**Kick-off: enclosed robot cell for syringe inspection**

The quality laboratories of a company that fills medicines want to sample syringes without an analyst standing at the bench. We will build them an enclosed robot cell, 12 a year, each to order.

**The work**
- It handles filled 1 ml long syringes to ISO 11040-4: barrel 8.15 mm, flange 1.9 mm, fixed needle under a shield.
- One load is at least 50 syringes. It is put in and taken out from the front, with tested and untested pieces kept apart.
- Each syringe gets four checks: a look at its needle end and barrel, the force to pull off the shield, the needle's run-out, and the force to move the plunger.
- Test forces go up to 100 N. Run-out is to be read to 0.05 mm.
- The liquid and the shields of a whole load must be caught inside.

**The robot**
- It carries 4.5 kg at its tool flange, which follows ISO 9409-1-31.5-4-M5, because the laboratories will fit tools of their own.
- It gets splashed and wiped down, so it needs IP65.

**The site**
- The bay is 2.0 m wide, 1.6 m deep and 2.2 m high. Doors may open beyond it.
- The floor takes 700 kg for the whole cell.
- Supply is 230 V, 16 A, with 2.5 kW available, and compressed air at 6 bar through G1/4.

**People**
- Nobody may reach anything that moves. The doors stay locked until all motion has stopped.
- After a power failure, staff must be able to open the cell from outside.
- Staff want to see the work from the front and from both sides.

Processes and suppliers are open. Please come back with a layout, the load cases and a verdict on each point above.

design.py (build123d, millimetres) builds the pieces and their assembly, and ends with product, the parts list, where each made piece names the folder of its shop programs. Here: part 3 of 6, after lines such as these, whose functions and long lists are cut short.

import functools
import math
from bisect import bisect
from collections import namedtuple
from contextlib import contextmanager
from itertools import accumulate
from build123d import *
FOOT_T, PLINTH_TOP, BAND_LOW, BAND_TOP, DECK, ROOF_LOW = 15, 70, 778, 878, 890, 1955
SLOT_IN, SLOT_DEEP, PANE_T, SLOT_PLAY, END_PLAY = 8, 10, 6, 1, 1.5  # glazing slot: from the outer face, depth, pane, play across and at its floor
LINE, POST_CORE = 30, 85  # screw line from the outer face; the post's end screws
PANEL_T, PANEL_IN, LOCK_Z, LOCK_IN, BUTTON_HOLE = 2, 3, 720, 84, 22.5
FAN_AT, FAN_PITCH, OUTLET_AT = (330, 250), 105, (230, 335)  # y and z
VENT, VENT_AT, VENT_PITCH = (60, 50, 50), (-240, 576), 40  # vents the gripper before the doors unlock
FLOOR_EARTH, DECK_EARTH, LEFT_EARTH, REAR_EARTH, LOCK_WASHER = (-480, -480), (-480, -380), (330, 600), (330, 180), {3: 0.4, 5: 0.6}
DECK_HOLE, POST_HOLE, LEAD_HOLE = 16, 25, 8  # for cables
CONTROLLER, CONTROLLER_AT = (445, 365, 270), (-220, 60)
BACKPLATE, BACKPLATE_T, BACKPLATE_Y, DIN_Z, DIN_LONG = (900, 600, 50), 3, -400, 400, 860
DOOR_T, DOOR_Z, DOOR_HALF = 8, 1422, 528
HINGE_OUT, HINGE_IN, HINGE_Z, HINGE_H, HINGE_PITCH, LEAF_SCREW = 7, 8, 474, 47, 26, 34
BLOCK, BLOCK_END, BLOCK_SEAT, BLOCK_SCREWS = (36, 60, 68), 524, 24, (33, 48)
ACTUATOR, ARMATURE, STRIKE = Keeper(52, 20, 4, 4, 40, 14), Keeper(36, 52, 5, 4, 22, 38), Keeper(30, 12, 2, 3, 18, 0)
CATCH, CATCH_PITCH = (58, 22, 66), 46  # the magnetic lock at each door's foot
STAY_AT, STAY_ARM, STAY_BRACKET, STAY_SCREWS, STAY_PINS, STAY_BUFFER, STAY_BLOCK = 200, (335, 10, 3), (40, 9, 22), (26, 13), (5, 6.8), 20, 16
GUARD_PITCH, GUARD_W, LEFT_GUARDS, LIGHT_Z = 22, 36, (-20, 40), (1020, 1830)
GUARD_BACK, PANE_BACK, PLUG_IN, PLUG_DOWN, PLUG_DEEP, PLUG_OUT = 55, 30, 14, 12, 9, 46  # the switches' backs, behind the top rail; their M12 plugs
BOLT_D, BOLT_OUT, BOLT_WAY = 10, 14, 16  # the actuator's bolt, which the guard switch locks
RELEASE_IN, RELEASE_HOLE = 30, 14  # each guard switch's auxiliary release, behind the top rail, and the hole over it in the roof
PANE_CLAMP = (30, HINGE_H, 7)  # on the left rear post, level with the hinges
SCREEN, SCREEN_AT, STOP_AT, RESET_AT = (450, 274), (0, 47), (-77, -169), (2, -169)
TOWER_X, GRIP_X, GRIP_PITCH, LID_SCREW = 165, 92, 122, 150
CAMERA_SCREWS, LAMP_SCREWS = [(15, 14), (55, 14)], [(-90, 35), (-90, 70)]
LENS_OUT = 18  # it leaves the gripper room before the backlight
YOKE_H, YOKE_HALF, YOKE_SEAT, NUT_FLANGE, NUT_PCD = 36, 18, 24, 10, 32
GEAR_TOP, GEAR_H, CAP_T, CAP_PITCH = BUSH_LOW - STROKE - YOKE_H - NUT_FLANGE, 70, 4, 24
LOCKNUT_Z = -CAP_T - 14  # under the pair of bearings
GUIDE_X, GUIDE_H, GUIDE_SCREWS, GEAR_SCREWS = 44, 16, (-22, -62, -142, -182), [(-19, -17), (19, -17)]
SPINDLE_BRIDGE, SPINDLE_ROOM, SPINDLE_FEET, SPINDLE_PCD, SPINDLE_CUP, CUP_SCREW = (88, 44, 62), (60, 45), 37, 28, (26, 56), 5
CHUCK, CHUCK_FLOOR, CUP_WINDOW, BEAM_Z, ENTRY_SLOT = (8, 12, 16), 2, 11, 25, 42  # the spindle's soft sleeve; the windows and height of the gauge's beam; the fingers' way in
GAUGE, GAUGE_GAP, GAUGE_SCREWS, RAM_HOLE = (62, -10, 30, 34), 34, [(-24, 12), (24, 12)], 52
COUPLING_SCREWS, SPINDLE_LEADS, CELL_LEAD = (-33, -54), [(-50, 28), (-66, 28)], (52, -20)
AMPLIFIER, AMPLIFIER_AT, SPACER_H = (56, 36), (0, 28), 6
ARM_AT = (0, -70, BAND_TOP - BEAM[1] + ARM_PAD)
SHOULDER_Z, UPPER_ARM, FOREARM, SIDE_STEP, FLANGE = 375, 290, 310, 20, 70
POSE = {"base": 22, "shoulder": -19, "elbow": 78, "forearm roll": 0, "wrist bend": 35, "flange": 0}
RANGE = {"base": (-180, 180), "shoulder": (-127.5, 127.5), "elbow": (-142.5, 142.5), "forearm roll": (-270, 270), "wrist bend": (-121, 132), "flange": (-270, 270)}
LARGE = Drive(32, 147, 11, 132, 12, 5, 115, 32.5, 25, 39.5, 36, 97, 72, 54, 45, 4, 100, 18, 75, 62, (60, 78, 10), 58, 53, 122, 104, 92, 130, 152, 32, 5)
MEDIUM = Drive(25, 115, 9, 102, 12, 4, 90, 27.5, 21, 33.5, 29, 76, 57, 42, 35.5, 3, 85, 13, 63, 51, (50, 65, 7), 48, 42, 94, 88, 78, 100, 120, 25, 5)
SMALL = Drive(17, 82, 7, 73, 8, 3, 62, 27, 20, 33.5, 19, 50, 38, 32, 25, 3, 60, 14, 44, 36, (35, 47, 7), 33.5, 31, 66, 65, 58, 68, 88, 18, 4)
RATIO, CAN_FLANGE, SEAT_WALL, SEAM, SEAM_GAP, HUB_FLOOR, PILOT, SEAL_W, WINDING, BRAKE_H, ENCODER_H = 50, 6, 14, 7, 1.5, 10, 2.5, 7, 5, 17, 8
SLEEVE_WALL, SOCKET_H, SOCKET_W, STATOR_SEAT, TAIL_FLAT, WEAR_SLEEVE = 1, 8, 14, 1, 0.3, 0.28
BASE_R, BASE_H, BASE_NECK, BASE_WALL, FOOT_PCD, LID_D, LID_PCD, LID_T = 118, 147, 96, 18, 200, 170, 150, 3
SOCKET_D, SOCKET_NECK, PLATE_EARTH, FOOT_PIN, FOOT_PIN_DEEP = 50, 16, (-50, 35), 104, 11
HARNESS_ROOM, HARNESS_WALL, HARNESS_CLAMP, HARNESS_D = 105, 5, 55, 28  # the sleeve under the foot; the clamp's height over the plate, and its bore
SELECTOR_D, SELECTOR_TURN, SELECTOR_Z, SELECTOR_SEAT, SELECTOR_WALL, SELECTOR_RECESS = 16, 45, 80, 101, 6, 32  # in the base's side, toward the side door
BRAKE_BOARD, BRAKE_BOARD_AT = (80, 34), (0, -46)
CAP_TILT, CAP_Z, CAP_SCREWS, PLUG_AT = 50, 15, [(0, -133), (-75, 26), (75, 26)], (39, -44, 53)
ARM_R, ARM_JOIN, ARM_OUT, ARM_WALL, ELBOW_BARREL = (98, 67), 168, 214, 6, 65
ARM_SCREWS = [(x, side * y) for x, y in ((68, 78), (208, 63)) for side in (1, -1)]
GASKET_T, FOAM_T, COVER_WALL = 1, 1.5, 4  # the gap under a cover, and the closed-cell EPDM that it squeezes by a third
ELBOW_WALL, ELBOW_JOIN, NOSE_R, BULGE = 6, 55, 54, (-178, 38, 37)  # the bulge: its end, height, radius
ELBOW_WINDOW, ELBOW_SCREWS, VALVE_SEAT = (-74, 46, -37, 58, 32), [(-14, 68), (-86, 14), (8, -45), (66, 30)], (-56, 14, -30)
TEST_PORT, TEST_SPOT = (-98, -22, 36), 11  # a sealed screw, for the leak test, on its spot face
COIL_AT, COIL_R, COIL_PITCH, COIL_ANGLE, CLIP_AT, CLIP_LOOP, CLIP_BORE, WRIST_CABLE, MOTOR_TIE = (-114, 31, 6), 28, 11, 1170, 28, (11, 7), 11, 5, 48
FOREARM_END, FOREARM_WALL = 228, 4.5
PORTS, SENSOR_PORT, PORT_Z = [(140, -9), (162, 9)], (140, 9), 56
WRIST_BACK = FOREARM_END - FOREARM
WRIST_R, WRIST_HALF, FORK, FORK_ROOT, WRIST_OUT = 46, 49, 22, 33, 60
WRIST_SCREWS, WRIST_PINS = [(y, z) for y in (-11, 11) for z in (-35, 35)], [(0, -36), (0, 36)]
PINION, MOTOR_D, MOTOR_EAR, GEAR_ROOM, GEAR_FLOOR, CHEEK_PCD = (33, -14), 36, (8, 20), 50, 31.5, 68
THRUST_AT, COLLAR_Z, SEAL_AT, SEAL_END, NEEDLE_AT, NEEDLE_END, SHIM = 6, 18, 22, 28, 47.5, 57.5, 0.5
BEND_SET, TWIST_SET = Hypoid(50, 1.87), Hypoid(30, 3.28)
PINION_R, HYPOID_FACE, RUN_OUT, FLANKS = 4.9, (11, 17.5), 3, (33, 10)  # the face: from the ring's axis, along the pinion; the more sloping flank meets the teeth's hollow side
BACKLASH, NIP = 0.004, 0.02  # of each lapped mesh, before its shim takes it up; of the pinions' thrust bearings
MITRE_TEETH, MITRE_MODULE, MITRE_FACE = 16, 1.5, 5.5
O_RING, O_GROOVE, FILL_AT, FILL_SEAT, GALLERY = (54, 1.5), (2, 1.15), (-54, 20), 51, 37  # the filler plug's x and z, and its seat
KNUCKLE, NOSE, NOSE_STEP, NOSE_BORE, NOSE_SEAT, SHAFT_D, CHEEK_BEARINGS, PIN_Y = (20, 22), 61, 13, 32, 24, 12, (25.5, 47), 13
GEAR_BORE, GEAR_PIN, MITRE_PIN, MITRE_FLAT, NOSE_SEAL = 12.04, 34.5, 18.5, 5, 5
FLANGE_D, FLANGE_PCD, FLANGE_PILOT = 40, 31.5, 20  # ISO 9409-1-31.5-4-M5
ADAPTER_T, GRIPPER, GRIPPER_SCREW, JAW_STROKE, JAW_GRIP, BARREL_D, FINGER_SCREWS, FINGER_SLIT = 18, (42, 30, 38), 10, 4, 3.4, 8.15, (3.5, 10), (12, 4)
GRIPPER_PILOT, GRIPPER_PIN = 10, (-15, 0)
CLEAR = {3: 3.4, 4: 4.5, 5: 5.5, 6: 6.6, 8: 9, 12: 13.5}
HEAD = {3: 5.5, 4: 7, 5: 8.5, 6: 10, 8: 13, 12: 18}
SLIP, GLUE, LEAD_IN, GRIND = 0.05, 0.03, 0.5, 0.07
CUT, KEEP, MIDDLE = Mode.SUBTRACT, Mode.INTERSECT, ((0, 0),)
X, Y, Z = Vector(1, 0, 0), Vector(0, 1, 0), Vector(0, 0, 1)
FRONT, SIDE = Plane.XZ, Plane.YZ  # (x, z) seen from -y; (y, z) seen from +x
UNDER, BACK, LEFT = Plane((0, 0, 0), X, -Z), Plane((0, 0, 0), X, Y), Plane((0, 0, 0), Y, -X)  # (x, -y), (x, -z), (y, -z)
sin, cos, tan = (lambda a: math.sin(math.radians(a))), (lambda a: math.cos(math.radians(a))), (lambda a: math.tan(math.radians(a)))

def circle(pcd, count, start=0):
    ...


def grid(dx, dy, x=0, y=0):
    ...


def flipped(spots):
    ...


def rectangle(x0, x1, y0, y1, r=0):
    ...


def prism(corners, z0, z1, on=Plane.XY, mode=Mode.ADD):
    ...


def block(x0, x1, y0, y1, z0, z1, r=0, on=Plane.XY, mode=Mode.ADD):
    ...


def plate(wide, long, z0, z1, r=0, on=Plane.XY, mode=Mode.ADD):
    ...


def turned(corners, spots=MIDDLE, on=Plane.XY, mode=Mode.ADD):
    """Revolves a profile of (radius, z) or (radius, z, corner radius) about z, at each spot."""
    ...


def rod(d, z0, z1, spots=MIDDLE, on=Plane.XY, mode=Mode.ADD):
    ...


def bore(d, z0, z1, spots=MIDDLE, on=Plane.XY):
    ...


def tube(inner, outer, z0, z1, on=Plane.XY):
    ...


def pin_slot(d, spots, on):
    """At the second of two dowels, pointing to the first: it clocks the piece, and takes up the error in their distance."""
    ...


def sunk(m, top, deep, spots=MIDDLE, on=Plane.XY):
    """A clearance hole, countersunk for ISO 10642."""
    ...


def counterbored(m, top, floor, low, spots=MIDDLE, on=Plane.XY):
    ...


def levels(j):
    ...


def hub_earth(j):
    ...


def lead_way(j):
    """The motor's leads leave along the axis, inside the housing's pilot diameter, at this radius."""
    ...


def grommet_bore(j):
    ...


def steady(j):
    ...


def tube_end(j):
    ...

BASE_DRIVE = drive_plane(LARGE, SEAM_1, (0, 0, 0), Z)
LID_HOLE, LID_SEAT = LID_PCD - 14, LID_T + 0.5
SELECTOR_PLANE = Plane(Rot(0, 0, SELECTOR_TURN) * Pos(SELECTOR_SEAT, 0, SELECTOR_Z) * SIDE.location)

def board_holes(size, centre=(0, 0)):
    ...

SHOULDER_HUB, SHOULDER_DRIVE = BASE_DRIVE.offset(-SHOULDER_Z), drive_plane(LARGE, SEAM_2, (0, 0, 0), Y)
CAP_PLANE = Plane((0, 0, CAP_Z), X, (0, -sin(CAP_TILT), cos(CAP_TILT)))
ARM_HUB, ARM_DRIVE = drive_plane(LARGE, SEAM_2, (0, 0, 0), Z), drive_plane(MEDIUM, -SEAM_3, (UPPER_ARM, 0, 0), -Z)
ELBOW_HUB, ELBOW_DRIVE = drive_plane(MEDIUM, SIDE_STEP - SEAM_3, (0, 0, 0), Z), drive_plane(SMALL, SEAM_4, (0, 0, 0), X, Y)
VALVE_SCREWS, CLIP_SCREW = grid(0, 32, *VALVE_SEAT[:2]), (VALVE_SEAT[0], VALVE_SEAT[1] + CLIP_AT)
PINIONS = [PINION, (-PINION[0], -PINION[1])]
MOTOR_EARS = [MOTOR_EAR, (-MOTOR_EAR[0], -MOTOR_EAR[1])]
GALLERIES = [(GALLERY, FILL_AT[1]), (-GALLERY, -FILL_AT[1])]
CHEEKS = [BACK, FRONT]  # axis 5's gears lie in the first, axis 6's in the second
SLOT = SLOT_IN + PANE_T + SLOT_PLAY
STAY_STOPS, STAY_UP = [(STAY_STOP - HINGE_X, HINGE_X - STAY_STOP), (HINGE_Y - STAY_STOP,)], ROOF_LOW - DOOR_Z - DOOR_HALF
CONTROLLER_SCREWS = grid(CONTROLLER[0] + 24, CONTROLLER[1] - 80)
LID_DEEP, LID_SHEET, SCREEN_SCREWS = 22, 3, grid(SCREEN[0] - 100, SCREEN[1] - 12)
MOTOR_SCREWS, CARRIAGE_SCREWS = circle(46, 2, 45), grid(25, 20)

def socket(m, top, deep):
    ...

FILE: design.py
@functools.cache
def make_screw(standard, m, length):
    r, c = m / 2, min(0.12 * m, 0.6)
    head = {"ISO4762": [(r, 0), (HEAD[m] / 2, 0), (HEAD[m] / 2, 0.9 * m), (0.45 * HEAD[m], m), (0, m)], "ISO4026": [(r, 0), (0, 0)],
            "ISO7380": [(r, 0), (0.95 * m, 0), (0.95 * m, 0.1 * m), (0.8 * m, 0.34 * m), (0.5 * m, 0.55 * m), (0, 0.55 * m)], "ISO10642": [(r, -0.62 * m), (1.12 * m, 0), (0, 0)]}[standard]
    with BuildPart() as part:
        turned([(0, -length), (r - c, -length), (r, c - length), *head])
        socket(m if standard == "ISO4762" else 0.7 * m, head[-1][1], 0.45 * m)
    return part.part


def make_nut(m=5, flats=8, high=4.7):
    with BuildPart() as part:
        prism(circle(flats / cos(30), 6), 0, high)
        bore(m, 0, high)
    return part.part


def make_grommet(hole, inner, long, lip=1.5):
    """Soft, and 0.2 over its hole."""
    r = hole / 2 + 0.1
    return make_round([(inner / 2, -long), (r, -long), (r, 0), *([(r + lip, 0), (r + lip, lip, 0.7), (inner / 2, lip, 0.7)] if lip else [(inner / 2, 0)])])


def make_tube_grommet(j):
    return make_grommet(j.tube - 2 * SLEEVE_WALL, grommet_bore(j), 6)


def make_lead_sleeve(j):
    return make_grommet(j.way, j.way - 1.2, j.ring[2] + 2, 0)


def make_dowel(d, length):
    return make_round([(0, 0), (d / 2 - 0.4, 0), (d / 2, 0.4), (d / 2, length - 0.4), (d / 2 - 0.4, length), (0, length)])


def make_round(corners):
    with BuildPart() as part:
        turned(corners)
    return part.part


def make_ring(inner, outer, z0, z1):
    return make_round(rectangle(inner / 2, outer / 2, z0, z1))


def make_bearing(size, outer):
    d, big, w = size
    middle = d + 0.316 * (big - d)
    return make_ring(middle + 0.6, big, 0, w) if outer else make_ring(d, middle, 0, w)


def make_reducer_housing(j):
    r, out, shaft, top = j.body / 2, j.outd / 2 + 0.45, j.ind / 2 - 3, j.outz - PILOT - 0.5
    with BuildPart() as part:
        turned([(shaft, -j.depth), (r - 0.8, -j.depth), (r, 0.8 - j.depth), (r, 0), (j.od / 2, 0), (j.od / 2, j.ft), (r, j.ft), (r, top), (out, top), (out, 2), (shaft, 2)])
        bore(j.m + 0.5, 0, j.ft, circle(j.pcd, j.n))
    return part.part


def make_reducer_output(j):
    with BuildPart() as part:
        turned([(j.ind / 2 - 3, 2.3), (j.outd / 2, 2.3), (j.outd / 2, j.outz - 0.5), (j.outd / 2 - 0.5, j.outz), (j.ind / 2 - 3, j.outz)])
        bore(j.m, j.outz - 2 * j.m - 2, j.outz, circle(j.opcd, j.n))
    return part.part


def make_reducer_input(j):
    r = j.ind / 2
    with BuildPart() as part:
        turned([(j.bore / 2, -j.low), (r, -j.low), (r, -j.depth - 0.4), (r - 3.4, -j.depth - 0.4), (r - 3.4, j.outz - 1), (j.bore / 2, j.outz - 1)])
        bore(j.im, -j.low, -j.depth - 1, circle(j.ipcd, 6))
    return part.part


def make_stator(j):
    z, r, g = levels(j), j.stator / 2, j.gap / 2
    return make_round([(g + 0.5, z.stack_top + WINDING), (r - 2.5, z.stack_top + WINDING, 1.2), (r - 2.5, z.stack_top), (r, z.stack_top), (r, z.stack_low), (r - 2.5, z.stack_low),
                       (r - 2.5, z.stack_low - WINDING, 1.2), (g + 0.5, z.stack_low - WINDING), (g, z.stack_low), (g, z.stack_top)])


def make_rotor(j):
    return make_ring(j.rotor, j.gap - 1.2, levels(j).stack_low, levels(j).stack_top)


def make_brake_body(j):
    z, r, slot = levels(j).back, j.tail / 2 + 4, lead_way(j) - j.way / 2
    with BuildPart() as part:
        tube(2 * r, j.brake, z - BRAKE_H, z)
        bore(2 * slot - 0.2, z - 7, z - 3)
        block(-j.way / 2, j.way / 2, slot, j.brake, z - BRAKE_H, z, mode=CUT)  # the leads pass it to the encoder's socket
        bore(CLEAR[3], z - BRAKE_H, z, circle(j.bpcd, 3))
    return part.part


def tail_key(j, z0, z1):
    """In a hub: the flat that lies on the rotor shaft's."""
    block(j.tail / 2 - TAIL_FLAT, j.tail / 2 + 0.5, -5, 5, z0, z1)


def make_brake_disc(j):
    """Its hub stops on the shaft's shoulder, which sets the air gaps, and the encoder's ring stops on the hub."""
    z, r, hub, rim = levels(j).back, j.tail / 2, j.tail / 2 + 2.5, lead_way(j) - 3
    low = z - BRAKE_H - 0.5
    with BuildPart() as part:
        turned([(r, z + 1), (hub, z + 1), (hub, z - 3.2), (rim, z - 3.2), (rim, z - 6.8), (hub, z - 6.8), (hub, low), (r, low)])
        tail_key(j, low, z + 1)
    return part.part


def make_encoder_head(j):
    z = levels(j).tail
    with BuildPart() as part:
        tube(j.tail + 9, j.brake, z, z + ENCODER_H)
        block(-SOCKET_W / 2, SOCKET_W / 2, j.brake / 2 - 9, j.brake / 2 - 1.5, z - SOCKET_H, z, 1)  # keyed socket for the hybrid cable
        bore(CLEAR[3], z, z + ENCODER_H, circle(j.bpcd, 3))
    return part.part


def make_encoder_ring(j):
    low, top = levels(j).tail + 0.5, levels(j).tail + ENCODER_H - 0.5
    with BuildPart() as part:
        tube(j.tail, j.tail + 8, low, top)
        tail_key(j, low, top)
    return part.part


def make_wear_sleeve(j):
    return make_ring(j.hub - 0.04, j.hub + 2 * WEAR_SLEEVE, j.outz - PILOT + 1, levels(j).seam + SEAM_GAP)


def make_lip_seal(j):
    top, r, lip = levels(j).seam - 0.5, j.seal / 2 + 0.1, j.hub / 2 + WEAR_SLEEVE
    low = top - SEAL_W
    return make_round([(r, low), (r, top), (lip + 1, top), (lip - 0.6, low + 2.5), (lip + 1, low + 1), (lip + 3, low + 1), (lip + 3, top - 2), (r - 2.5, top - 2), (r - 2.5, low)])


def make_shaft_seal(d, outer, w):
    """Its lip looks toward +z."""
    r, lip = outer / 2 + 0.1, d / 2
    return make_round([(r, 0), (r, w), (r - 1, w), (r - 1, 1), (lip + 1.3, 1), (lip + 1.3, w - 0.3), (lip + 0.4, w - 0.3), (lip - 0.2, w - 1), (lip + 0.4, 0)])


def make_o_ring(inner, cord):
    with BuildPart() as part:
        Torus((inner + cord) / 2, cord / 2)
    return part.part


def make_wrist_motor():
    """Its pilot clamps the outer ring of the pinion's thrust bearing, through a shim."""
    r = MOTOR_D / 2
    with BuildPart() as part:
        rod(MOTOR_D, -96, 0)
        tube(22, 28 - SLIP, 0, THRUST_AT - SHIM + NIP)
        with BuildSketch(Plane.XY.offset(-4)):
            SlotCenterPoint((0, 0), MOTOR_EAR, 8)
        extrude(amount=4)
        block(-r - 8, 2 - r, -5, 5, -30, -18, 1)  # keyed socket for the hybrid cable
        bore(CLEAR[3], -4, 0, MOTOR_EARS)
        bore(6.4, -30, 0)
    return part.part


def make_motor_shaft(d, inside, out, flat=0):
    """flat: its length."""
    with BuildPart() as part:
        turned([(0, -inside), (d / 2, -inside), (d / 2, out - 0.4), (d / 2 - 0.4, out), (0, out)])
        if flat:
            block(-d, d, -d, 0.5 - d / 2, out - flat, out, mode=CUT)
    return part.part


def thread_flanks(gear, r):
    """Where the two flanks of a pinion's thread lie along it, at the radius r."""
    over = r - PINION_R + gear.lead / 4
    return over * tan(FLANKS[0]) - gear.lead / 4, gear.lead / 4 - over * tan(FLANKS[1])


def make_hypoid_pinion(gear):
    r, root, start, end = 3 + GLUE / 2, PINION_R - gear.lead / 2 - 0.1, -WRIST_BACK - HYPOID_FACE[1] - RUN_OUT, 0.5 - WRIST_BACK - HYPOID_FACE[0]
    (a, d), (b, c) = thread_flanks(gear, root), thread_flanks(gear, PINION_R)
    polar = lambda radius, z: (radius * cos(360 * z / gear.lead), -radius * sin(360 * z / gear.lead))
    with BuildSketch() as thread:
        with BuildLine():
            for (r0, z0), (r1, z1) in (((root, a), (PINION_R, b)), ((PINION_R, c), (root, d))):
                Spline([polar(r0 + (r1 - r0) * k / 6, z0 + (z1 - z0) * k / 6) for k in range(7)])
            for radius, z0, z1 in ((PINION_R, b, c), (root, d, a + gear.lead)):
                ThreePointArc(polar(radius, z0), polar(radius, (z0 + z1) / 2), polar(radius, z1))
        make_face()
    turn = Solid.extrude_linear_with_rotation(thread.face(), (0, 0, 0), (0, 0, gear.lead), 360)
    with BuildPart() as part:
        add([Pos(0, 0, start + k * gear.lead) * turn for k in range(math.ceil((end - start) / gear.lead))])
        rod(12, start, end, mode=KEEP)
        turned([(r, 1.5), (6, 1.5), (6, THRUST_AT), (6.004, THRUST_AT), (6.004, COLLAR_Z), (7.5, COLLAR_Z), (7.5, SEAL_AT - 1), (5, SEAL_AT - 1), (5, start - 1), (4.95, start), (0, start), (0, 19), (r, 19)])
        block(-2, 2, -4, 0.5 - r, 3.5, 19)
    return part.part


def make_hypoid_ring(gear):
    """Each tooth is what the pinion's thread leaves standing as both turn, so that its flanks bear over the whole face."""
    r, low, high, face = GEAR_BORE / 2, CHEEK_BEARINGS[0] + 6, CHEEK_BEARINGS[1], PINION[0] + PINION_R + 0.1
    (toe, heel), base, offset = HYPOID_FACE, gear.lead * gear.teeth / math.tau, -PINION[1]
    radii = [math.hypot(toe + (heel - toe) * k / 4, offset) for k in range(5)]

    def flank(radius, z, side):
        """The point of a flank: the thread comes nearest to it a little beside the pinion's middle."""
        angles, up = [], z - PINION[0]
        for aside in (k / 50 for k in range(-100, 101)):
            x, (front, back) = math.sqrt(radius ** 2 - (offset + aside) ** 2), thread_flanks(gear, math.hypot(aside, up))
            at = (back + BACKLASH / 2, front + gear.lead - BACKLASH / 2)[side] - gear.lead * math.atan2(aside, up) / math.tau
            angles.append(math.atan2(offset + aside, -x) + (heel + RUN_OUT - x - at) / base)
        angle = (min, max)[side](angles)
        return Vector(radius * math.cos(angle), radius * math.sin(angle), z)

    def tooth(z):
        a, b = ([flank(radius, z, side) for radius in radii] for side in (0, 1))
        return Wire([Edge.make_spline(a), Edge.make_line(a[-1], b[-1]), Edge.make_spline(b[::-1]), Edge.make_line(b[0], a[0])])

    with BuildPart() as part:
        turned([(r, low), (7.8, low), (7.8, 42), (15, 42), (15, face), (22.5, face), (22.5, 46), (7.8, 46), (7.8, high), (r, high)])
        with PolarLocations(0, gear.teeth):
            add(Solid.make_loft([tooth(face - (0.1 + gear.lead / 2) * k / 2) for k in range(3)]))
        bore(3, -10, 10, [(0, GEAR_PIN)], FRONT)
    return part.part

def make_mitre_gear(pinned):
    """Straight teeth of 20 degrees, spherical involutes. The flange's gear is pinned; the other sits on a flat, and runs in a bearing on its hub, behind a shim."""
    r, m, pitch = GEAR_BORE / 2, MITRE_MODULE, MITRE_TEETH * MITRE_MODULE / 2
    cone, toe, half, base = pitch / cos(45), 1 - MITRE_FACE * cos(45) / pitch, KNUCKLE[0], math.asin(sin(45) * cos(20))
    involute = lambda slope: math.acos(min(math.cos(slope) / math.cos(base), 1)) / math.sin(base) - math.acos(min(math.tan(base) / math.tan(slope), 1))

    def flank(slope, side):
        """At the heel, on the cone of that slope."""
        turn = side * ((math.pi * m - BACKLASH) / 4 / pitch + involute(math.pi / 4) - involute(slope))
        ray = Vector(math.sin(slope) * math.cos(turn), math.sin(slope) * math.sin(turn), math.cos(slope))
        return ray * (cone / ray.dot((X + Z).normalized()))

    def tooth(size):
        foot, tip = (math.pi / 4 + math.atan(up * m / cone) for up in (-1.3, 0.8))
        a, b = ([flank(slope, side) * size for slope in (foot, *(base + (tip - base) * (k / 6) ** 2 for k in range(7)))] for side in (1, -1))
        return Wire([Edge.make_line(*a[:2]), Edge.make_spline(a[1:]), Edge.make_line(a[-1], b[-1]), Edge.make_spline(b[:0:-1]), Edge.make_line(b[1], b[0]), Edge.make_line(b[0], a[0])])

    root, z, shoulder = pitch - 1.2 * m * cos(45), pitch + 1.2 * m * cos(45), half - 5 - SHIM
    hub = [(10.5, z), (10.5, NOSE_SEAT), (r, NOSE_SEAT)] if pinned else [(9.8, z), (9.8, shoulder), (8.505, shoulder), (8.505, half), (r, half)]
    with BuildPart() as part:
        turned([(r, z * toe), (root * toe, z * toe), (root, z), *hub])
        with PolarLocations(0, MITRE_TEETH, 0 if pinned else 180 / MITRE_TEETH):
            add(Solid.make_loft([tooth(toe), tooth(1)], True))
        if pinned:
            bore(3, -pitch, pitch, [(0, MITRE_PIN)], FRONT)
        else:
            block(MITRE_FLAT + GLUE, 6.2, -3.5, 3.5, z * toe, half - 2.5)
    return part.part


def make_locknut(d, flats, high):
    """Its nose, toward +z, bears on an inner ring only."""
    with BuildPart() as part:
        prism(circle(flats / cos(30), 6), -high, -1)
        rod(d + 4, -1, 0)
        bore(d, -high, 0)
    return part.part


def make_filler_plug():
    with BuildPart() as part:
        turned([(0, -8), (3.4, -8), (4, -7.4), (4, 0), (6.5, 0), (6.5, 3, 0.8), (0, 3)])
        socket(5, 3, 4)
    return part.part


def make_cable_tie():
    with BuildPart() as part:
        plate(14.4, 5.8, -1.8, 1.8, 2.8)
        block(-2.5, 2.5, 2.3, 6.7, -2.4, 2.4, 0.5)
        plate(12.2, 3.6, -3, 3, 1.7, mode=CUT)
    return part.part


def make_motor_tie():
    """Round a wrist motor and its cable, which lies toward -x."""
    r, t = MOTOR_D / 2, 1.1
    with BuildPart() as part:
        for more, mode in ((t, Mode.ADD), (0, CUT)):
            with BuildSketch():
                Circle(r + more)
                with Locations((-r - WRIST_CABLE / 2, 0)):
                    Circle(WRIST_CABLE / 2 + more)
                make_hull()
            extrude(amount=1.8, both=True, mode=mode)
        block(-2.5, 2.5, r + 0.3, r + 4.5, -2.4, 2.4, 0.5)
    return part.part


def make_p_clip():
    """Its loop lies along x, beside the screw."""
    d, wall, (y, z) = CLIP_BORE, 1.5, CLIP_LOOP
    with BuildPart() as part:
        block(-5, 5, -4, y, 0, wall)
        rod(d + 2 * wall, -5, 5, [(y, z)], SIDE)
        bore(d, -5, 5, [(y, z)], SIDE)
        bore(CLEAR[3], 0, wall)
    return part.part


GRIPPER_PORTS = grid(20, 0, 0, -12)


def make_gripper_body():
    w, d, h = GRIPPER
    with BuildPart() as part:
        plate(w, d, 0, h, 3)
        for side in (1, -1):
            block(side * 1, side * 12, -5.05, 5.05, h - 8, h, mode=CUT)
        counterbored(4, h, 14, 0, grid(0, 2 * GRIPPER_SCREW))
        bore(GRIPPER_PILOT, 0, 3)
        extrude(pin_slot(3, [(0, 0), GRIPPER_PIN], UNDER), 6, dir=Z, mode=CUT)  # the pilot locates it, and the dowel only clocks it
        bore(5, d / 2 - 6, d / 2, GRIPPER_PORTS, BACK)
    return part.part


def make_gripper_jaw():
    with BuildPart() as part:
        block(-7.95, 14, 1 + JAW_STROKE, 12, -5, 5)
        bore(3, 0, 12, [(s, 0) for s in FINGER_SCREWS], BACK)
    return part.part


def make_air_elbow(barb=False):
    stem = [(0, -15), (1, -15), (1.4, -11), (1.1, -11), (1.1, -8), (2.5, -8)] if barb else [(0, -4), (2.5, -4)]
    with BuildPart() as part:
        turned([*stem, (2.5, 0), (4.5, 0), (4.5, 16, 2), (0, 16)])
        rod(8, 0, 17, [(0, 10.5)], SIDE)
        bore(4, 6, 17, [(0, 10.5)], SIDE)
    return part.part


def make_box(w, d, h, m, spots, floor):
    """A unit that is screwed down through counterbores."""
    with BuildPart() as part:
        plate(w, d, 0, h, 2)
        counterbored(m, h, floor, 0, spots)
    return part.part


def make_spacer():
    with BuildPart() as part:
        prism(circle(5.5 / cos(30), 6), 0, SPACER_H)
        rod(3, -6, 0)
        bore(3, 0.5, SPACER_H)
    return part.part


def make_fitting(front, d=22, neck=14):
    """The half of a panel fitting that goes in from outside: its head's profile, on a threaded neck."""
    return make_round([(0, -neck), (d / 2, -neck), (d / 2, 0), *front, (0, front[-1][1])])


def make_fitting_back(w, h, deep, wall=2, d=22):
    """The half that screws on behind the panel."""
    with BuildPart() as part:
        plate(w, h, -wall - deep, -wall, 4)
        bore(d, -15, -wall)
    return part.part


def make_harness_clamp():
    """The socket's strain relief: a threaded ring, two arms and a lined saddle; z = 0 is the plate's inner face."""
    low, r = 5, HARNESS_D / 2
    with BuildPart() as part:
        tube(SOCKET_D, 58, low, SOCKET_NECK - LID_T)
        for side in (1, -1):
            prism([(side * x, z) for x, z in ((25.5, 12), (28, 12), (28, HARNESS_CLAMP + 6), (r + 2, HARNESS_CLAMP + 6), (r + 2, HARNESS_CLAMP), (25.5, HARNESS_CLAMP))], -5, 5, FRONT)
        tube(HARNESS_D, HARNESS_D + 8, HARNESS_CLAMP - 4, HARNESS_CLAMP + 10)
    return part.part


def make_knob(long, high):
    with BuildPart() as part:
        add(make_fitting([(13, 0), (13, 8)]))
        plate(48, 48, 0, 6, 4)
        turned([(0, 6), (19, 6), (18, high - 14), (0, high - 14)])
        plate(12, long, high - 14, high, 5)
    return part.part


def make_lock_head():
    with BuildPart() as part:
        add(make_fitting([(13, 0), (13, 3), (11, 5)], neck=13))
        plate(14, 3, 2, 5, mode=CUT)
    return part.part


def make_lock_tongue():
    with BuildPart() as part:
        rod(29, -13.5, -PANEL_T)
        block(-9, 9, 0, BAND_LOW + 5 - LOCK_Z, -13.5, -10.5, 3)
        bore(22, -13.5, 0)
    return part.part


def make_hinge_leaf():
    """On the post."""
    h = HINGE_H / 2
    with BuildPart() as part:
        for z0, z1 in ((12, h), (-h, -12)):
            rod(12, z0, z1)
            block(2, HINGE_IN, 0, HINGE_OUT, z0, z1)
        block(2, HINGE_IN, HINGE_OUT, 47, -h, h)
        rod(5, -h, h)
        bore(CLEAR[5], 0, HINGE_IN, grid(0, HINGE_PITCH, HINGE_OUT + LINE, 0), SIDE)
    return part.part


def make_hinge_wing():
    h = HINGE_H / 2
    with BuildPart() as part:
        prism([(-14.5, -h), (-14.5, h), (-58, h, h - 0.5), (-58, -h, h - 0.5)], -HINGE_OUT, -1, FRONT)
        block(-15, -3, 1, 4.9, -11.9, 11.9)
        rod(11.6, -11.9, 11.9)
        bore(5.08, -h, h)
        bore(5, -HINGE_OUT, 0, grid(0, HINGE_PITCH, -LEAF_SCREW, 0), FRONT)
    return part.part


STAY_FACE = (SLOT_IN + SLOT) / 2 - DOOR_T  # from the pivot to the door's inner face


def make_stay_bracket():
    """The stay's pieces have z = 0 level with the door's top edge."""
    wide, deep, high = STAY_BRACKET
    with BuildPart() as part:
        block(-wide / 2, wide / 2, -STAY_FACE, deep - STAY_FACE, -high, 0, 1)
        rod(STAY_PINS[0] + 2, 0, 1.5)
        bore(STAY_PINS[0] + SLIP, -high, 1.5)
        bore(5, STAY_FACE - deep, STAY_FACE, grid(STAY_SCREWS[0], 0, 0, -STAY_SCREWS[1]), FRONT)
    return part.part


def make_stay_arm():
    """Its pivot is riveted over under the bracket; its far pin stands up into the top rail's slot."""
    (long, wide, t), (pivot, slider), low = STAY_ARM, STAY_PINS, -STAY_BRACKET[2] - 0.2
    with BuildPart() as part:
        block(-wide / 2, long + wide / 2, -wide / 2, wide / 2, 1.5, 1.5 + t, wide / 2)
        turned([(0, low - 1.5), (pivot / 2 + 0.9, low - 1.5), (pivot / 2 + 0.9, low), (pivot / 2, low), (pivot / 2, 2), (0, 2)])
        rod(slider, 2, STAY_UP + SLOT_DEEP - 1, [(long, 0)])
    return part.part


def make_stay_stop(start, end, screwed=False):
    """In the top rail's slot, against its inner wall; x runs along it."""
    with BuildPart() as part:
        block(start, end, 0.5 - SLOT_DEEP / 2, SLOT_DEEP / 2 - 0.5, -STAY_PINS[1], 0)
        if screwed:
            bore(4, -STAY_PINS[1], 0)
    return part.part


def make_pane_clamp():
    with BuildPart() as part:
        plate(*PANE_CLAMP[:2], 0, PANE_CLAMP[2], 3)
        bore(CLEAR[5], 0, PANE_CLAMP[2], grid(0, HINGE_PITCH))
    return part.part


GUARD_SCREWS = grid(GUARD_PITCH, 0, 0, -7)


def make_guard_switch(face, back, locks=False):
    """It hangs under the top rail, from face to back behind the rail's inner side."""
    with BuildPart() as part:
        prism([(0, 0), (face, 0), (face, -74, 3), (back, -74, 3), (back, 18), (0, 18)], -GUARD_W / 2, GUARD_W / 2, SIDE)
        counterbored(5, back, 8, 0, GUARD_SCREWS, BACK)
        for side in (1, -1):  # an M12 socket on either side
            bore(12, side * GUARD_W / 2, side * (GUARD_W / 2 - PLUG_DEEP), [(back - PLUG_IN, -PLUG_DOWN)], SIDE)
        if locks:
            bolt = ROOF_LOW - DOOR_Z - BLOCK_END + BLOCK[2] - ACTUATOR.at
            block(-BOLT_WAY / 2, BOLT_WAY / 2, bolt - BOLT_WAY / 2, 90, face, face + BOLT_OUT + 3, BOLT_WAY / 2 - 1, BACK, CUT)  # open below, so that a door may sag
            bore(10, 12, 18, [(0, RELEASE_IN)])  # the auxiliary release takes a triangular key from above
            prism([(x, y + RELEASE_IN) for x, y in circle(7, 3)], 12, 17)
    return part.part


def make_switch_plug():
    """Coupling nut, grip and bend relief."""
    return make_round([(0, -8), (6, -8), (6, 0), (7.25, 0), (7.25, 12), (6, 12), (6, 14), (7, 14), (6.5, 32), (4.5, 34), (3.5, PLUG_OUT), (0, PLUG_OUT)])


def make_keeper(k):
    with BuildPart() as part:
        plate(k.wide, k.high, 0, k.t, 1)
        sunk(k.m, k.t, k.t, grid(k.pitch, 0))
        if k is ACTUATOR:
            turned([(0, k.t), (3.5, k.t), (3.5, k.t + 8), (BOLT_D / 2, k.t + 8), (BOLT_D / 2, k.t + 10), (2.5, k.t + BOLT_OUT), (0, k.t + BOLT_OUT)])
    return part.part


def make_door_catch():
    """An electromagnet, with a sensor that reads the armature's code; its lead leaves through its foot."""
    w, d, h = CATCH
    with BuildPart() as part:
        plate(w, d, 0, 6, 2)
        plate(ARMATURE.wide, d, 0, h)
        bore(CLEAR[4], 0, 6, grid(CATCH_PITCH, 0))
        bore(DECK_HOLE + 4, 0, 2)
    return part.part


def make_small_earth_tag():
    with BuildPart() as part:
        rod(6.4, 0, 0.8)
        block(0, 6, -1.5, 1.5, 0, 0.8)
        rod(3.2, 0, 9, [(5, 0)])
        bore(3.2, 0, 0.8)
    return part.part


def make_earth_tag():
    with BuildPart() as part:
        rod(10, 0, 1)
        block(0, 16, -2.5, 2.5, 0, 1)
        rod(5, 9, 20, [(0, 2.5)], SIDE)
        bore(5.3, 0, 1)
    return part.part


def make_bow_handle():
    with BuildPart() as part:
        for x, _ in grid(GRIP_PITCH, 0):
            block(x - 9, x + 9, -19, 7, 0, 30, 3)
        rod(11, -GRIP_PITCH / 2, GRIP_PITCH / 2, [(-12, 23)], SIDE)
        counterbored(5, 30, 10, 0, grid(GRIP_PITCH, 0))
    return part.part


def make_panel_pc():
    with BuildPart() as part:
        plate(*SCREEN, 0, 6, 3)
        plate(SCREEN[0] - 25, SCREEN[1] - 25, -55, 0, 3)
        plate(SCREEN[0] - 60, SCREEN[1] - 60, 4, 6, mode=CUT)
        bore(4, 0, 5, SCREEN_SCREWS)
    return part.part


def make_slab(x0, x1, y0, y1, z0, z1, r=0):
    with BuildPart() as part:
        block(x0, x1, y0, y1, z0, z1, r)
    return part.part


CAMERA_LID_SCREWS = grid(76, 58, 44, -35)


def make_camera():
    with BuildPart() as part:
        block(0, 88, 0, 75, 0, 70, 3)
        turned([(0, 0), (19, 0), (19, 6), (22, 8), (22, LENS_OUT), (19, LENS_OUT), (19, LENS_OUT - 3), (0, LENS_OUT - 3)], [(48, -35)], LEFT)
        bore(5, 0, 12, CAMERA_SCREWS)
        bore(3, 68, 75, CAMERA_LID_SCREWS, BACK)
    return part.part


def make_camera_lid():
    with BuildPart() as part:
        block(0, 88, 75, 88, 0, 70, 3)
        counterbored(3, 88, 82, 75, CAMERA_LID_SCREWS, BACK)
    return part.part


def make_backlight():
    with BuildPart() as part:
        block(-105, -77, 22, 176, 0, 70, 3)
        block(-78, -76, 28, 170, 6, 64, mode=CUT)
        bore(5, 0, 12, LAMP_SCREWS)
    return part.part


def make_controller():
    w, d, h = CONTROLLER
    with BuildPart() as part:
        plate(w, d, 0, h, 5)
        plate(w + 48, d - 40, 0, 3)
        bore(CLEAR[5], 0, 3, CONTROLLER_SCREWS)
        rod(36, d / 2, d / 2 + 20, [(x, 190) for x in (-140, -80, -20, 40, 140)], FRONT)  # sockets
    return part.part


def make_din_rail():
    """Top-hat rail 35 x 7.5, EN 60715."""
    half = [(13.5, 0), (13.5, 6.5), (17.5, 6.5), (17.5, 7.5), (12.5, 7.5), (12.5, 1)]
    with BuildPart() as part:
        prism(half + [(-y, z) for y, z in half[::-1]], -DIN_LONG / 2, DIN_LONG / 2, SIDE)
        bore(CLEAR[5], 0, 1, grid(DIN_LONG - 30, 0))
    return part.part


def make_din_module(w, h, d):
    with BuildPart() as part:
        prism([(-h / 2, 4), (h / 2, 4), (h / 2, d - 18), (h / 2 - 16, d - 18), (h / 2 - 16, d), (16 - h / 2, d), (16 - h / 2, d - 18), (-h / 2, d - 18)], -w / 2, w / 2, SIDE)
        plate(w, 35, 6.5, 7.5, mode=CUT)
        plate(w, 29, 0, 7, mode=CUT)
    return part.part


def make_fan():
    with BuildPart() as part:
        plate(120, 120, -38, 0, 6)
        bore(114, -38, 0)
        rod(44, -38, -3)
        for turn in range(0, 360, 72):
            block(18, 58, -1.5, 1.5, -36, -6, on=Plane(Rot(0, 0, turn)))
        bore(4, -10, 0, grid(FAN_PITCH, FAN_PITCH))
    return part.part


def make_vent_valve():
    """Screwed to the left panel from outside."""
    w, h, deep = VENT
    with BuildPart() as part:
        plate(w, h, -deep, 0, 3)
        bore(4, -10, 0, grid(VENT_PITCH, 0))
    return part.part


def make_guide_rail():
    """Miniature profile rail 15; y runs along it."""
    with BuildPart() as part:
        block(-7.5, 7.5, -202, -2, 0, 10)
        for side in (1, -1):
            block(side * 6.3, side * 8, -202, -2, 5.5, 8, mode=CUT)
        counterbored(3, 10, 5.5, 0, [(0, z) for z in GUIDE_SCREWS])
    return part.part


def make_carriage():
    with BuildPart() as part:
        plate(32, 42, 4, GUIDE_H)
        plate(15.1, 42, 8 - 0.05, 10.05, mode=CUT)
        plate(12.7, 42, 5, 8, mode=CUT)
        plate(15.1, 42, 4, 5.55, mode=CUT)
        bore(3, GUIDE_H - 5, GUIDE_H, CARRIAGE_SCREWS)
    return part.part


def make_ball_screw():
    """Its fixed end: a shoulder, the bearings' journal, the locknut's thread and the coupling's pin."""
    return make_round([(0, -41), (3, -41), (3, LOCKNUT_Z - 8), (4, LOCKNUT_Z - 8), (4, LOCKNUT_Z), (4.004, LOCKNUT_Z), (4.004, -CAP_T), (6, -CAP_T), (6, -5 - GEAR_TOP), (5, -4 - GEAR_TOP), (0, -4 - GEAR_TOP)])


def make_ball_nut():
    with BuildPart() as part:
        rod(42, -NUT_FLANGE, 0)
        plate(42, 30, -NUT_FLANGE, 0, mode=KEEP)
        rod(24, 0, 30)
        bore(12.1, -NUT_FLANGE, 30)
        counterbored(4, NUT_FLANGE, 5.5, 0, grid(NUT_PCD, 0), UNDER)
    return part.part


def make_coupling():
    with BuildPart() as part:
        turned([(3.01, -28), (9.5, -28), (9.5, -37), (8, -38), (8, -48), (9.5, -49), (9.5, -59), (4.01, -59), (4.01, -43), (3.01, -43)])
        bore(4, 0, 10, [(0, z) for z in COUPLING_SCREWS], FRONT)
    return part.part


def make_slide_motor():
    with BuildPart() as part:
        plate(40, 40, -118, 0, 3)
        rod(30, 0, 2.5)
        for x, y in MOTOR_SCREWS:
            block(x * 0.74, x * 1.5, y * 0.74, y * 1.5, -118, -5, mode=CUT)
        bore(CLEAR[4], -5, 0, MOTOR_SCREWS)
        bore(8.4, -40, 2.5)
    return part.part


def make_load_cell(d, h, stud=8):
    with BuildPart() as part:
        turned([(0, 0), (d / 2, 0), (d / 2, 5 - h), (d / 2 - 2, 3 - h), (9, 3 - h), (9, -h), (3, -h), (3, -h - stud), (0, -h - stud)])
        bore(6, -9, 0)
        if d > 60:  # the heads of the screws that hold its rim
            rod(HEAD[5], -h - 1, 3 - h, circle(d - 16, 6))
    return part.part


def make_spindle_motor():
    with BuildPart() as part:
        rod(36, -44, 0)
        rod(16, 0, 2)
        bore(3, -6, 0, grid(SPINDLE_PCD, 0))
        bore(6.4, -25, 2)
    return part.part


def make_chuck_sleeve():
    """Its two ribs are 0.15 tight on the barrel, whose shoulder stands on its floor."""
    (_, wide, deep), r = CHUCK, CHUCK[0] / 2
    ribs = [p for z in (-11, -4) for p in ((r + 0.3, z - 1.5), (r, z - 0.5), (r, z + 0.5), (r + 0.3, z + 1.5))]
    return make_round([(2.6, -deep), (wide / 2 + 0.1, -deep), (wide / 2 + 0.1, 0), (r + 1.2, 0), *ribs[::-1], (r + 0.3, CHUCK_FLOOR - deep), (2.6, CHUCK_FLOOR - deep)])


def make_needle_gauge():
    """A fork, whose band of light runs along x through the cup's windows."""
    wide, front, back, high = GAUGE
    with BuildPart() as part:
        block(-wide / 2, wide / 2, front, back, 0, high, 2)
        block(-GAUGE_GAP / 2, GAUGE_GAP / 2, front - 5, GAUGE_GAP / 2, 0, high, 3, mode=CUT)
        block(-5, 5, BEAM_Z - 3, BEAM_Z + 3, -GAUGE_GAP / 2 - 1, GAUGE_GAP / 2 + 1, on=SIDE, mode=CUT)
        counterbored(3, high, 10, 0, GAUGE_SCREWS)
    return part.part


def make_thumb_screw():
    return make_round([(0, -10), (2.5, -10), (2.5, 0), (6, 0), (6, 4), (10, 6), (10, 15, 3), (0, 15)])


# ---------------------------------------------------------------- where each copy lies, on which body, and in what order it goes in
PLACES, BODIES, JOINS, JOINTS, LOOPS, COUPLES, STOPS, DRIVES, CABLES, SCREWS = {}, {"frame": []}, [], [], [], [], [], [], [], {}
BENCHES, AXLE_HOSTS = [[]], []
HOME = Location()


def frame(origin, z, x=None):
    return Plane(origin, x or (X if abs(Vector(z).dot(X)) < 0.9 else Y), z).location


def point(at, p=(0, 0, 0)):
    return [round(v, 3) for v in (at * Pos(*p)).position]


def heading(at, way=Z):
    return [round(v, 6) for v in ((at * Pos(*way)).position - at.position).normalized()]


def copy(piece, at, on):
    PLACES.setdefault(piece, []).append(at)
    name = f"{piece}-{len(PLACES[piece])}"
    BODIES.setdefault(on, []).append(name)
    return name


def step(names, at, way, travel, then=None, **more):
    """then: further moves, after the first has freed it."""
    moves = {"path": [[travel * v for v in heading(at, way)], *map(list, then)]} if then else {"from": heading(at, way), "travel": travel}
    BENCHES[-1].append({"put": names, **moves, **more})


def swung(at, way, angle):
    return {"at": point(at), "axis": heading(at, way), "angle": angle}


def put(piece, at, on="frame", way=Z, travel=60, also=(), join=None, **more):
    """One step. way: where it comes from, in its own frame; also: (piece, body) or (piece, body, place) of the same unit; join: (copy, kind)."""
    names = [copy(piece, at, on), *(copy(p[0], p[2] if len(p) > 2 else at, p[1]) for p in also)]
    step(names, at, way, travel, **more)
    if join:
        JOINS.append([names[0], *join])
    return names if also else names[0]


def several(piece, at, spots, z=0, on="frame", travel=60, turn=HOME, then=None, **more):
    names = [copy(piece, at * Pos(x, y, z) * turn, on) for x, y in spots]
    step(names, at, Z, travel, then, **more)
    return names


def screws(m, length, at, spots, z, on="frame", kind="Cap", travel=None, then=None, dry=False, **more):
    """Heads on the plane z of the frame at, shanks pointing down it. Cap and set screws get thread lock; dry: not so, by polycarbonate, acetal, earth tags and change parts."""
    name = f"{kind} screw M{m}x{length}" + ", thread lock" * (kind in ("Cap", "Set") and not dry)
    SCREWS[name] = ({"Cap": "ISO4762", "Button": "ISO7380", "Countersunk": "ISO10642", "Set": "ISO4026"}[kind], m, length)
    return several(name, at, spots, z, on, travel or length + 5, then=then, **more)


@contextmanager
def bench(name, at, way=Z, travel=100, **more):
    """What is built aside, and then goes in as one."""
    BENCHES.append([])
    yield
    steps = BENCHES.pop()
    BENCHES[-1].append({"group": name, "steps": steps})
    step(["@" + name], at, way, travel, **more)


def joint(name, kind, on, moves, at, limits=None, way=Z, **more):
    JOINTS.append({"name": name, "type": kind, "on": on, "moves": moves, "at": point(at), "axis": heading(at, way), **({"range": list(limits)} if limits else {}), **more})


def axis(name, on, moves, at, way=Z):
    joint(name, "hinge", on, moves, at, [a - POSE[name] for a in RANGE[name]], way)


def follows(name, drive, ratio, between, unit=True):
    COUPLES.append({"follows": name, "drive": drive, "ratio": ratio, "between": between, **({"unit": True} if unit else {})})


def driven(name, by, rated, peak, speed, brake=True, **more):
    DRIVES.append({"joint": name, "by": by, "rated": rated, "peak": peak, "speed": speed, "brake": brake, **more})


def bearing(size, at, inside, outside, shaft=None, housing=None, way=Z):
    """The inner ring is pressed on; the outer is set in retaining compound."""
    inner, outer = put(f"Bearing {size} inner ring", at, inside, way, also=[(f"Bearing {size} outer ring", outside)])
    JOINS.extend([ring, mate, kind] for ring, mate, kind in ((inner, shaft, "press"), (outer, housing, "glue")) if mate)
    return inner, outer


def board(name, size, at, on):
    several("Board spacer", at, board_holes(size), 0, on, 15)
    put(name, at * Pos(0, 0, SPACER_H), on, travel=15)
    screws(3, 6, at, board_holes(size), SPACER_H + 1.6, on)


def grommets(name, at, spots, z, host, on="frame", travel=25):
    JOINS.extend([grommet, host, "press"] for grommet in several(name, at, spots, z, on, travel))


def dowels(name, at, spots, z, host, on="frame"):
    JOINS.extend([pin, host, "press"] for pin in several(name, at, spots, z, on, 30))


def tied(name, at, on):
    BENCHES[-1].append({"put": [tie := copy(name, at, on)], "in_place": "tied"})
    return tie


def earth_tag(m, at, on="frame"):
    """The tag on its toothed washer, on a face left bare; gives the height of the screw's head."""
    put(f"Toothed washer M{m}", at, on, travel=10)
    put(f"Earth tag M{m}", at * Pos(0, 0, LOCK_WASHER[m]), on, travel=15)
    return LOCK_WASHER[m] + {3: 0.8, 5: 1}[m]


def earth_screw(m, length, at, on="frame"):
    screws(m, length, at, MIDDLE, earth_tag(m, at, on), on, dry=True)


def earth_stud(at, panel):
    put("Earth stud", at, travel=10, join=(panel, "weld"))
    several("Nut M5", at, MIDDLE, earth_tag(5, at), travel=15)


def fitting(front, back, at, on="frame", also=()):
    put(front, at, on, also=[(p, on) for p in also])
    put(back, at, on, -Z, 20)


AT_BASE = Pos(*ARM_AT)
AT_LID, AT_SELECTOR = AT_BASE * Pos(0, 0, LID_SEAT - HARNESS_ROOM - LID_T), AT_BASE * SELECTOR_PLANE.location
AT_SHOULDER = AT_BASE * Rot(0, 0, POSE["base"]) * Pos(0, 0, SHOULDER_Z)
AT_UPPER = AT_SHOULDER * Rot(0, POSE["shoulder"], 0) * frame((0, 0, 0), Y, Z)
AT_FORE = AT_SHOULDER * Rot(0, POSE["shoulder"], 0) * Pos(0, SIDE_STEP, UPPER_ARM) * Rot(0, POSE["elbow"] - 90, 0)
AT_ELBOW, AT_WRIST = AT_FORE * FRONT.location, AT_FORE * Pos(FOREARM, 0, 0)
AT_KNUCKLE = AT_WRIST * Rot(0, POSE["wrist bend"], 0)
AT_NOSE = AT_KNUCKLE * SIDE.location
AT_GRIPPER = AT_NOSE * Pos(0, 0, FLANGE + ADAPTER_T)
# name, size, fixed link, moving link, the cartridge's frame on each, sense, screws of flange and hub, rated and peak N m, degrees a second
Axle = namedtuple("Axle", "name j fixed moving at out sense screws rating")
AXLES = [Axle("base", LARGE, "frame", "shoulder", AT_BASE * BASE_DRIVE.location, AT_SHOULDER * SHOULDER_HUB.location, 1, (30, 20), (76, 180, 435)),
         Axle("shoulder", LARGE, "shoulder", "upper arm", AT_SHOULDER * SHOULDER_DRIVE.location, AT_UPPER * ARM_HUB.location, 1, (30, 20), (99, 216, 410)),
         Axle("elbow", MEDIUM, "upper arm", "elbow", AT_UPPER * ARM_DRIVE.location, AT_ELBOW * ELBOW_HUB.location, -1, (25, 16), (39, 90, 540)),
         Axle("forearm roll", SMALL, "elbow", "forearm", AT_ELBOW * ELBOW_DRIVE.location, AT_FORE * ELBOW_DRIVE.location, 1, (20, 16), (16, 34, 995))]


def fit_axle(a, link, link_at):
    """Builds a joint's cartridge, sets it in the fixed link, and bolts the next link to its output."""
    j, at, spin, z, n = a.j, a.at, a.name + " rotor", levels(a.j), a.j.size
    with bench(a.name + " cartridge", at, travel=160):
        can = put(f"Motor housing {n}", at, a.fixed)
        grommets(f"Lead sleeve {n}", at, [(0, lead_way(j))], z.wall, can, a.fixed)
        inner, _ = bearing(f"{j.ring[0]}x{j.ring[1]}", at * Pos(0, 0, z.back + 2), spin, a.fixed, housing=can)
        stator = put(f"Stator {n}", at, a.fixed, travel=80, join=(can, "glue"))
        with bench(a.name + " reducer", at, travel=120):
            _, output, drive = put(f"Reducer housing {n}", at, a.fixed, also=[(f"Reducer output {n}", a.moving, a.out), (f"Reducer input {n}", spin)])
            shaft = put(f"Rotor shaft {n}", at, spin, -Z, join=(inner, "press"))
            screws(j.im, 8, at * UNDER.location, circle(j.ipcd, 6), j.low + 4, spin, travel=80)
            rotor = put(f"Rotor {n}", at, spin, -Z, 70, join=(shaft, "glue"))
        put(f"Brake disc {n}", at, spin, -Z, also=[(f"Brake body {n}", a.fixed)], join=(shaft, "glue"))
        put(f"Encoder ring {n}", at, spin, -Z, also=[(f"Encoder head {n}", a.fixed)], join=(shaft, "glue"))
        if j is SMALL:
            put("Tube steady", at * Pos(0, 0, z.tail), a.fixed, -Z, 20)
        screws(3, 30 + steady(j), at * UNDER.location, circle(j.bpcd, 3), steady(j) - z.tail, a.fixed, dry=j is SMALL)
    screws(j.m, a.screws[0], at, circle(j.pcd, j.n), j.ft, a.fixed, travel=60)
    put(f"Lip seal {n}", at, a.fixed, travel=20, join=(AXLE_HOSTS[-1], "press"))
    with bench(link.lower(), at, travel=40):
        AXLE_HOSTS.append(put(link, link_at, a.moving))
        put(f"Wear sleeve {n}", a.out, a.moving, -Z, 20, join=(AXLE_HOSTS[-1], "press"))
    screws(j.m, a.screws[1], a.out, circle(j.opcd, j.n), j.outz + HUB_FLOOR, a.moving)
    earth_screw(3, 5, a.out * Pos(*hub_earth(j)[0], j.outz + HUB_FLOOR), a.moving)
    liner = put(f"Cable tube {n}", a.out, a.moving, travel=150, join=(AXLE_HOSTS[-1], "glue"))
    grommets(f"Tube grommet {n}", a.out * UNDER.location, MIDDLE, -tube_end(j), liner, a.moving, 10)
    axis(a.name, a.fixed, a.moving, at, Z * a.sense)
    joint(spin, "hinge", a.fixed, spin, at, way=Z * a.sense)
    follows(spin, a.name, -RATIO, [drive, output])
    driven(a.name, [stator, rotor], *a.rating)


def fit_wrist():
    """Each cheek is a sealed room for a matched and lapped hypoid set, filled with oil by its plug. Shims take up the backlash of rings and mitres.
    The shim ahead of a thrust bearing sets the pinion's depth; the one behind is then peeled until the motor's pilot nips the outer ring."""
    w, motors, pinions, rings, shafts = AT_WRIST, {}, {}, {}, {}
    sides = list(zip(("Bend", "Cross"), ("knuckle", "cross shaft"), CHEEKS, (BEND_SET.teeth, -TWIST_SET.teeth)))
    housing = put("Wrist housing", w, "forearm")
    JOINS.extend([plug, housing, "press"] for plug in several("Gallery plug", w * LEFT.location, flipped(GALLERIES), -WRIST_BACK, "forearm", 15))
    for (name, _, _, ratio), spot in zip(sides, PINIONS):
        at, spin = w * SIDE.location * Pos(*spot, WRIST_BACK) * Rot(0, 0, 180 * (spot[0] < 0)), name.lower() + " pinion"
        meshed = at * Rot(0, 0, ratio * POSE["wrist bend"])
        put("Needle bearing", at * Pos(0, 0, NEEDLE_AT), "forearm", -Z, 70, join=(housing, "press"))
        put("Pinion seal", at * Pos(0, 0, SEAL_AT), "forearm", -Z, 40, join=(housing, "press"))
        put("Pinion shim", at * Pos(0, 0, COLLAR_Z), "forearm", -Z, 30)
        with bench(name + " motor", at, -Z, 90):
            pinions[name] = put(name + " pinion", meshed, spin)
            bearing("3001", at * Pos(0, 0, THRUST_AT), spin, "forearm", pinions[name], housing, -Z)
            put("Pinion locknut", meshed * Pos(0, 0, THRUST_AT), spin, -Z, 15)
            put("Pinion shim", at * Pos(0, 0, THRUST_AT - SHIM), "forearm", -Z, 15)
            motors[name] = put("Wrist motor", at, "forearm", -Z, also=[("Wrist motor shaft", spin, meshed)])
            JOINS.append([pinions[name], motors[name][1], "glue"])
        screws(3, 10, at * UNDER.location, flipped(MOTOR_EARS), 4, "forearm")
        JOINS.append([tied("Motor tie", at * Pos(0, 0, -MOTOR_TIE), "forearm"), motors[name][0], "tie"])
        joint(spin, "hinge", "forearm", spin, at)
    with bench("knuckle", AT_NOSE):
        knuckle, across = put("Knuckle", AT_KNUCKLE, "knuckle"), AT_KNUCKLE * CHEEKS[1].location
        with bench("flange shaft", AT_NOSE, travel=70):
            shaft = put("Tool flange", AT_NOSE, "flange")
            put("Flange seal", AT_NOSE * Pos(0, 0, NOSE) * UNDER.location, "knuckle", join=(knuckle, "press"))
            bearing("6804", AT_NOSE * Pos(0, 0, NOSE - NOSE_SEAL - 7), "flange", "knuckle", shaft, knuckle, -Z)
            put("Bearing spacer", AT_NOSE, "flange", -Z)
            bearing("6804", AT_NOSE * Pos(0, 0, NOSE_SEAT), "flange", "knuckle", shaft, knuckle, -Z)
            mitre = put("Flange mitre gear", AT_NOSE, "flange", -Z, join=(shaft, "glue"))
            put("Dowel 3x20", AT_NOSE * FRONT.location * Pos(0, MITRE_PIN, -10), "flange", join=(shaft, "press"))
        with bench("cross mitre", across, travel=30):  # the knuckle is packed with grease, which this sealed bearing shuts in
            cross = put("Cross mitre gear", across, "cross shaft")
            put("Mitre shim", across * Pos(0, 0, KNUCKLE[0] - 5 - SHIM), "cross shaft", travel=15)
            bearing("6803", across * Pos(0, 0, KNUCKLE[0] - 5), "cross shaft", "knuckle", cross, knuckle)
    for name, on, cheek, _ in sides:
        at = AT_KNUCKLE * cheek.location
        with bench(name + " shaft", at, travel=70):
            shafts[name] = put(name + " shaft", at, on)
            put("Cheek seal", at * Pos(0, 0, FORK), "forearm", join=(housing, "press"))
            bearing("6901", at * Pos(0, 0, CHEEK_BEARINGS[0]), on, "forearm", shafts[name], housing)
            rings[name] = put(name + " ring gear", at, on, join=(shafts[name], "glue"))
            put("Dowel 3x14", at * FRONT.location * Pos(0, GEAR_PIN, -7), on, join=(shafts[name], "press"))
    JOINS.extend([[shafts["Bend"], knuckle, "press"], [shafts["Cross"], cross, "glue"]])
    put("Dowel 4x40", AT_KNUCKLE * Pos(0, PIN_Y, -20), "knuckle", travel=90, join=(knuckle, "press"))
    axis("wrist bend", "forearm", "knuckle", w, Y)
    axis("flange", "knuckle", "flange", AT_NOSE)
    joint("cross shaft", "hinge", "knuckle", "cross shaft", w, way=Y)
    follows("cross shaft", "flange", 1, [cross, mitre], False)
    for (name, on, cheek, ratio), drive in zip(sides, ("wrist bend", "cross shaft")):
        follows(name.lower() + " pinion", drive, ratio, [pinions[name], rings[name]])
        at = w * cheek.location
        put("Cover O-ring", at * Pos(0, 0, WRIST_HALF - O_GROOVE[1] + O_RING[1] / 2), "forearm", travel=20)
        with bench(name + " cover", at, travel=30):
            cover = put("Wrist cover", at, "forearm")
            put("Cover shim", at * Pos(0, 0, CHEEK_BEARINGS[1] + 6), "forearm", -Z, 20)
            bearing("6901", at * Pos(0, 0, CHEEK_BEARINGS[1]), on, "forearm", shafts[name], cover, -Z)
        screws(3, 10, at, circle(CHEEK_PCD, 3), WRIST_HALF + 5, "forearm")
        several("Filler plug", at, flipped([FILL_AT]), FILL_SEAT, "forearm", 20)
    driven("wrist bend", motors["Bend"], 7.8, 18, 1065)  # 0.24 N m through 50 to 1 at 65 %
    driven("flange", motors["Cross"], 3, 8, 1445, **{"with": "wrist bend"})


def fit_gripper():
    at = AT_NOSE * Pos(0, 0, FLANGE)
    put("Dowel 5x14", at * Pos(FLANGE_PCD / 2, 0, -7), "flange", travel=20, join=("Tool flange-1", "press"))
    put("Tool adapter", at, "flange", travel=20)
    screws(5, 12, at, circle(FLANGE_PCD, 4, 45), 6, "flange", travel=30)
    put("Dowel 3x14", AT_GRIPPER * Pos(*GRIPPER_PIN, -9), "flange", travel=20, join=("Tool adapter-1", "press"))
    jaws = {f"jaw {k + 1}": AT_GRIPPER * Rot(0, 0, 180 * k) * frame((0, 0, GRIPPER[2]), -Y, Z) * Rot(180, 0, 0) for k in range(2)}
    case, *slides = put("Gripper body", AT_GRIPPER, "flange", travel=20, also=[("Gripper jaw", name, jaw) for name, jaw in jaws.items()])
    screws(4, 20, AT_GRIPPER, grid(0, 2 * GRIPPER_SCREW), 14, "flange", travel=50)
    several("Air elbow", AT_GRIPPER * BACK.location, GRIPPER_PORTS, GRIPPER[1] / 2, "flange", 15, Rot(0, 0, 90))
    for (name, jaw), slide in zip(jaws.items(), slides):
        put("Gripper finger", jaw, name, Y, 20)
        screws(3, 10, jaw * BACK.location, [(s, 0) for s in FINGER_SCREWS], 17, name)
        joint(name, "slide", "flange", name, jaw, (0, JAW_STROKE), -Y)
        STOPS.extend({"joint": name, "at": end, "between": [slide, case]} for end in (0, JAW_STROKE))
        driven(name, [case, slide], 30, 40, 40, False)

def fit_arm():
    AXLE_HOSTS.append(put("Arm base", AT_BASE))
    put("Brake selector", AT_SELECTOR)
    put("Brake selector switch", AT_SELECTOR, way=-Z, travel=SELECTOR_SEAT - 14, then=[Z * 120])
    fit_axle(AXLES[0], "Shoulder", AT_SHOULDER)
    put("Harness sleeve", AT_BASE, way=-Z, travel=20)
    lid = AT_LID
    with bench("connector plate", lid, -Z, 90):
        put("Connector plate", lid)
        fitting("Arm connector", "Arm connector nut", lid * UNDER.location)
        put("Harness clamp", lid * Pos(0, 0, LID_T), travel=20)
        earth_screw(3, 5, lid * Pos(*PLATE_EARTH, LID_T))
        board("Brake board", BRAKE_BOARD, lid * Pos(*BRAKE_BOARD_AT, LID_T), "frame")
    screws(5, 120, lid * UNDER.location, circle(LID_PCD, 4), 0)
    fit_axle(AXLES[1], "Upper arm", AT_UPPER)
    fit_axle(AXLES[2], "Elbow", AT_ELBOW)
    put("Upper arm gasket", AT_UPPER * Pos(0, 0, ARM_JOIN), "upper arm")
    several("Washer M5", AT_UPPER, ARM_SCREWS, ARM_JOIN, "upper arm", 10)
    put("Upper arm cover", AT_UPPER, "upper arm")
    screws(5, 30, AT_UPPER * UNDER.location, ARM_SCREWS, 20 - ARM_JOIN, "upper arm", travel=75)
    clip, aside = AT_ELBOW * Pos(*CLIP_SCREW, VALVE_SEAT[2]), [Vector(heading(AT_ELBOW, way)) * far for way, far in ((-Y, 25), (Z, 90))]
    put("P-clip", clip, "elbow", travel=20, then=aside)
    screws(3, 6, clip, MIDDLE, 1.5, "elbow", travel=110)
    screws(4, 8, AT_ELBOW, [TEST_PORT[:2]], TEST_PORT[2], "elbow", travel=25)
    put("Gripper valve", AT_ELBOW * Pos(*VALVE_SEAT), "elbow", travel=110)
    screws(3, 16, AT_ELBOW, VALVE_SCREWS, VALVE_SEAT[2] + 11, "elbow")
    fit_axle(AXLES[3], "Forearm", AT_FORE)
    face = AT_FORE * SIDE.location
    dowels("Dowel 4x14", face, WRIST_PINS, FOREARM_END - 9, "Forearm-1", "forearm")
    with bench("wrist", face, travel=120):
        fit_wrist()
    JOINS.append(["Wrist housing-1", "Forearm-1", "glue"])  # anaerobic flange sealant between the two machined faces
    for side in (1, -1):
        screws(5, 20, face, [p for p in WRIST_SCREWS if side * p[1] > 0], FOREARM_END + 8, "forearm", travel=42, then=[Vector(heading(AT_FORE)) * (60 * side)])
    several("Port elbow", AT_FORE, PORTS, PORT_Z, "forearm", 20)
    several("Cable gland", AT_FORE, [SENSOR_PORT], PORT_Z, "forearm", 15)
    fit_gripper()
    cap = AT_SHOULDER * CAP_PLANE.location
    put("Shoulder gasket", cap, "shoulder", travel=100)
    with bench("shoulder cover", cap):
        put("Shoulder cover", AT_SHOULDER, "shoulder")
        fitting("Brake release button", "Brake release nut", AT_SHOULDER * Pos(*PLUG_AT), "shoulder")
    screws(4, 14, cap, CAP_SCREWS, GASKET_T + 5, "shoulder", travel=50)
    put("Elbow gasket", AT_ELBOW * Pos(0, 0, ELBOW_JOIN), "elbow")
    put("Elbow cover", AT_ELBOW, "elbow")
    screws(4, 10, AT_ELBOW, ELBOW_SCREWS, ELBOW_JOIN + GASKET_T + 3, "elbow", travel=30)
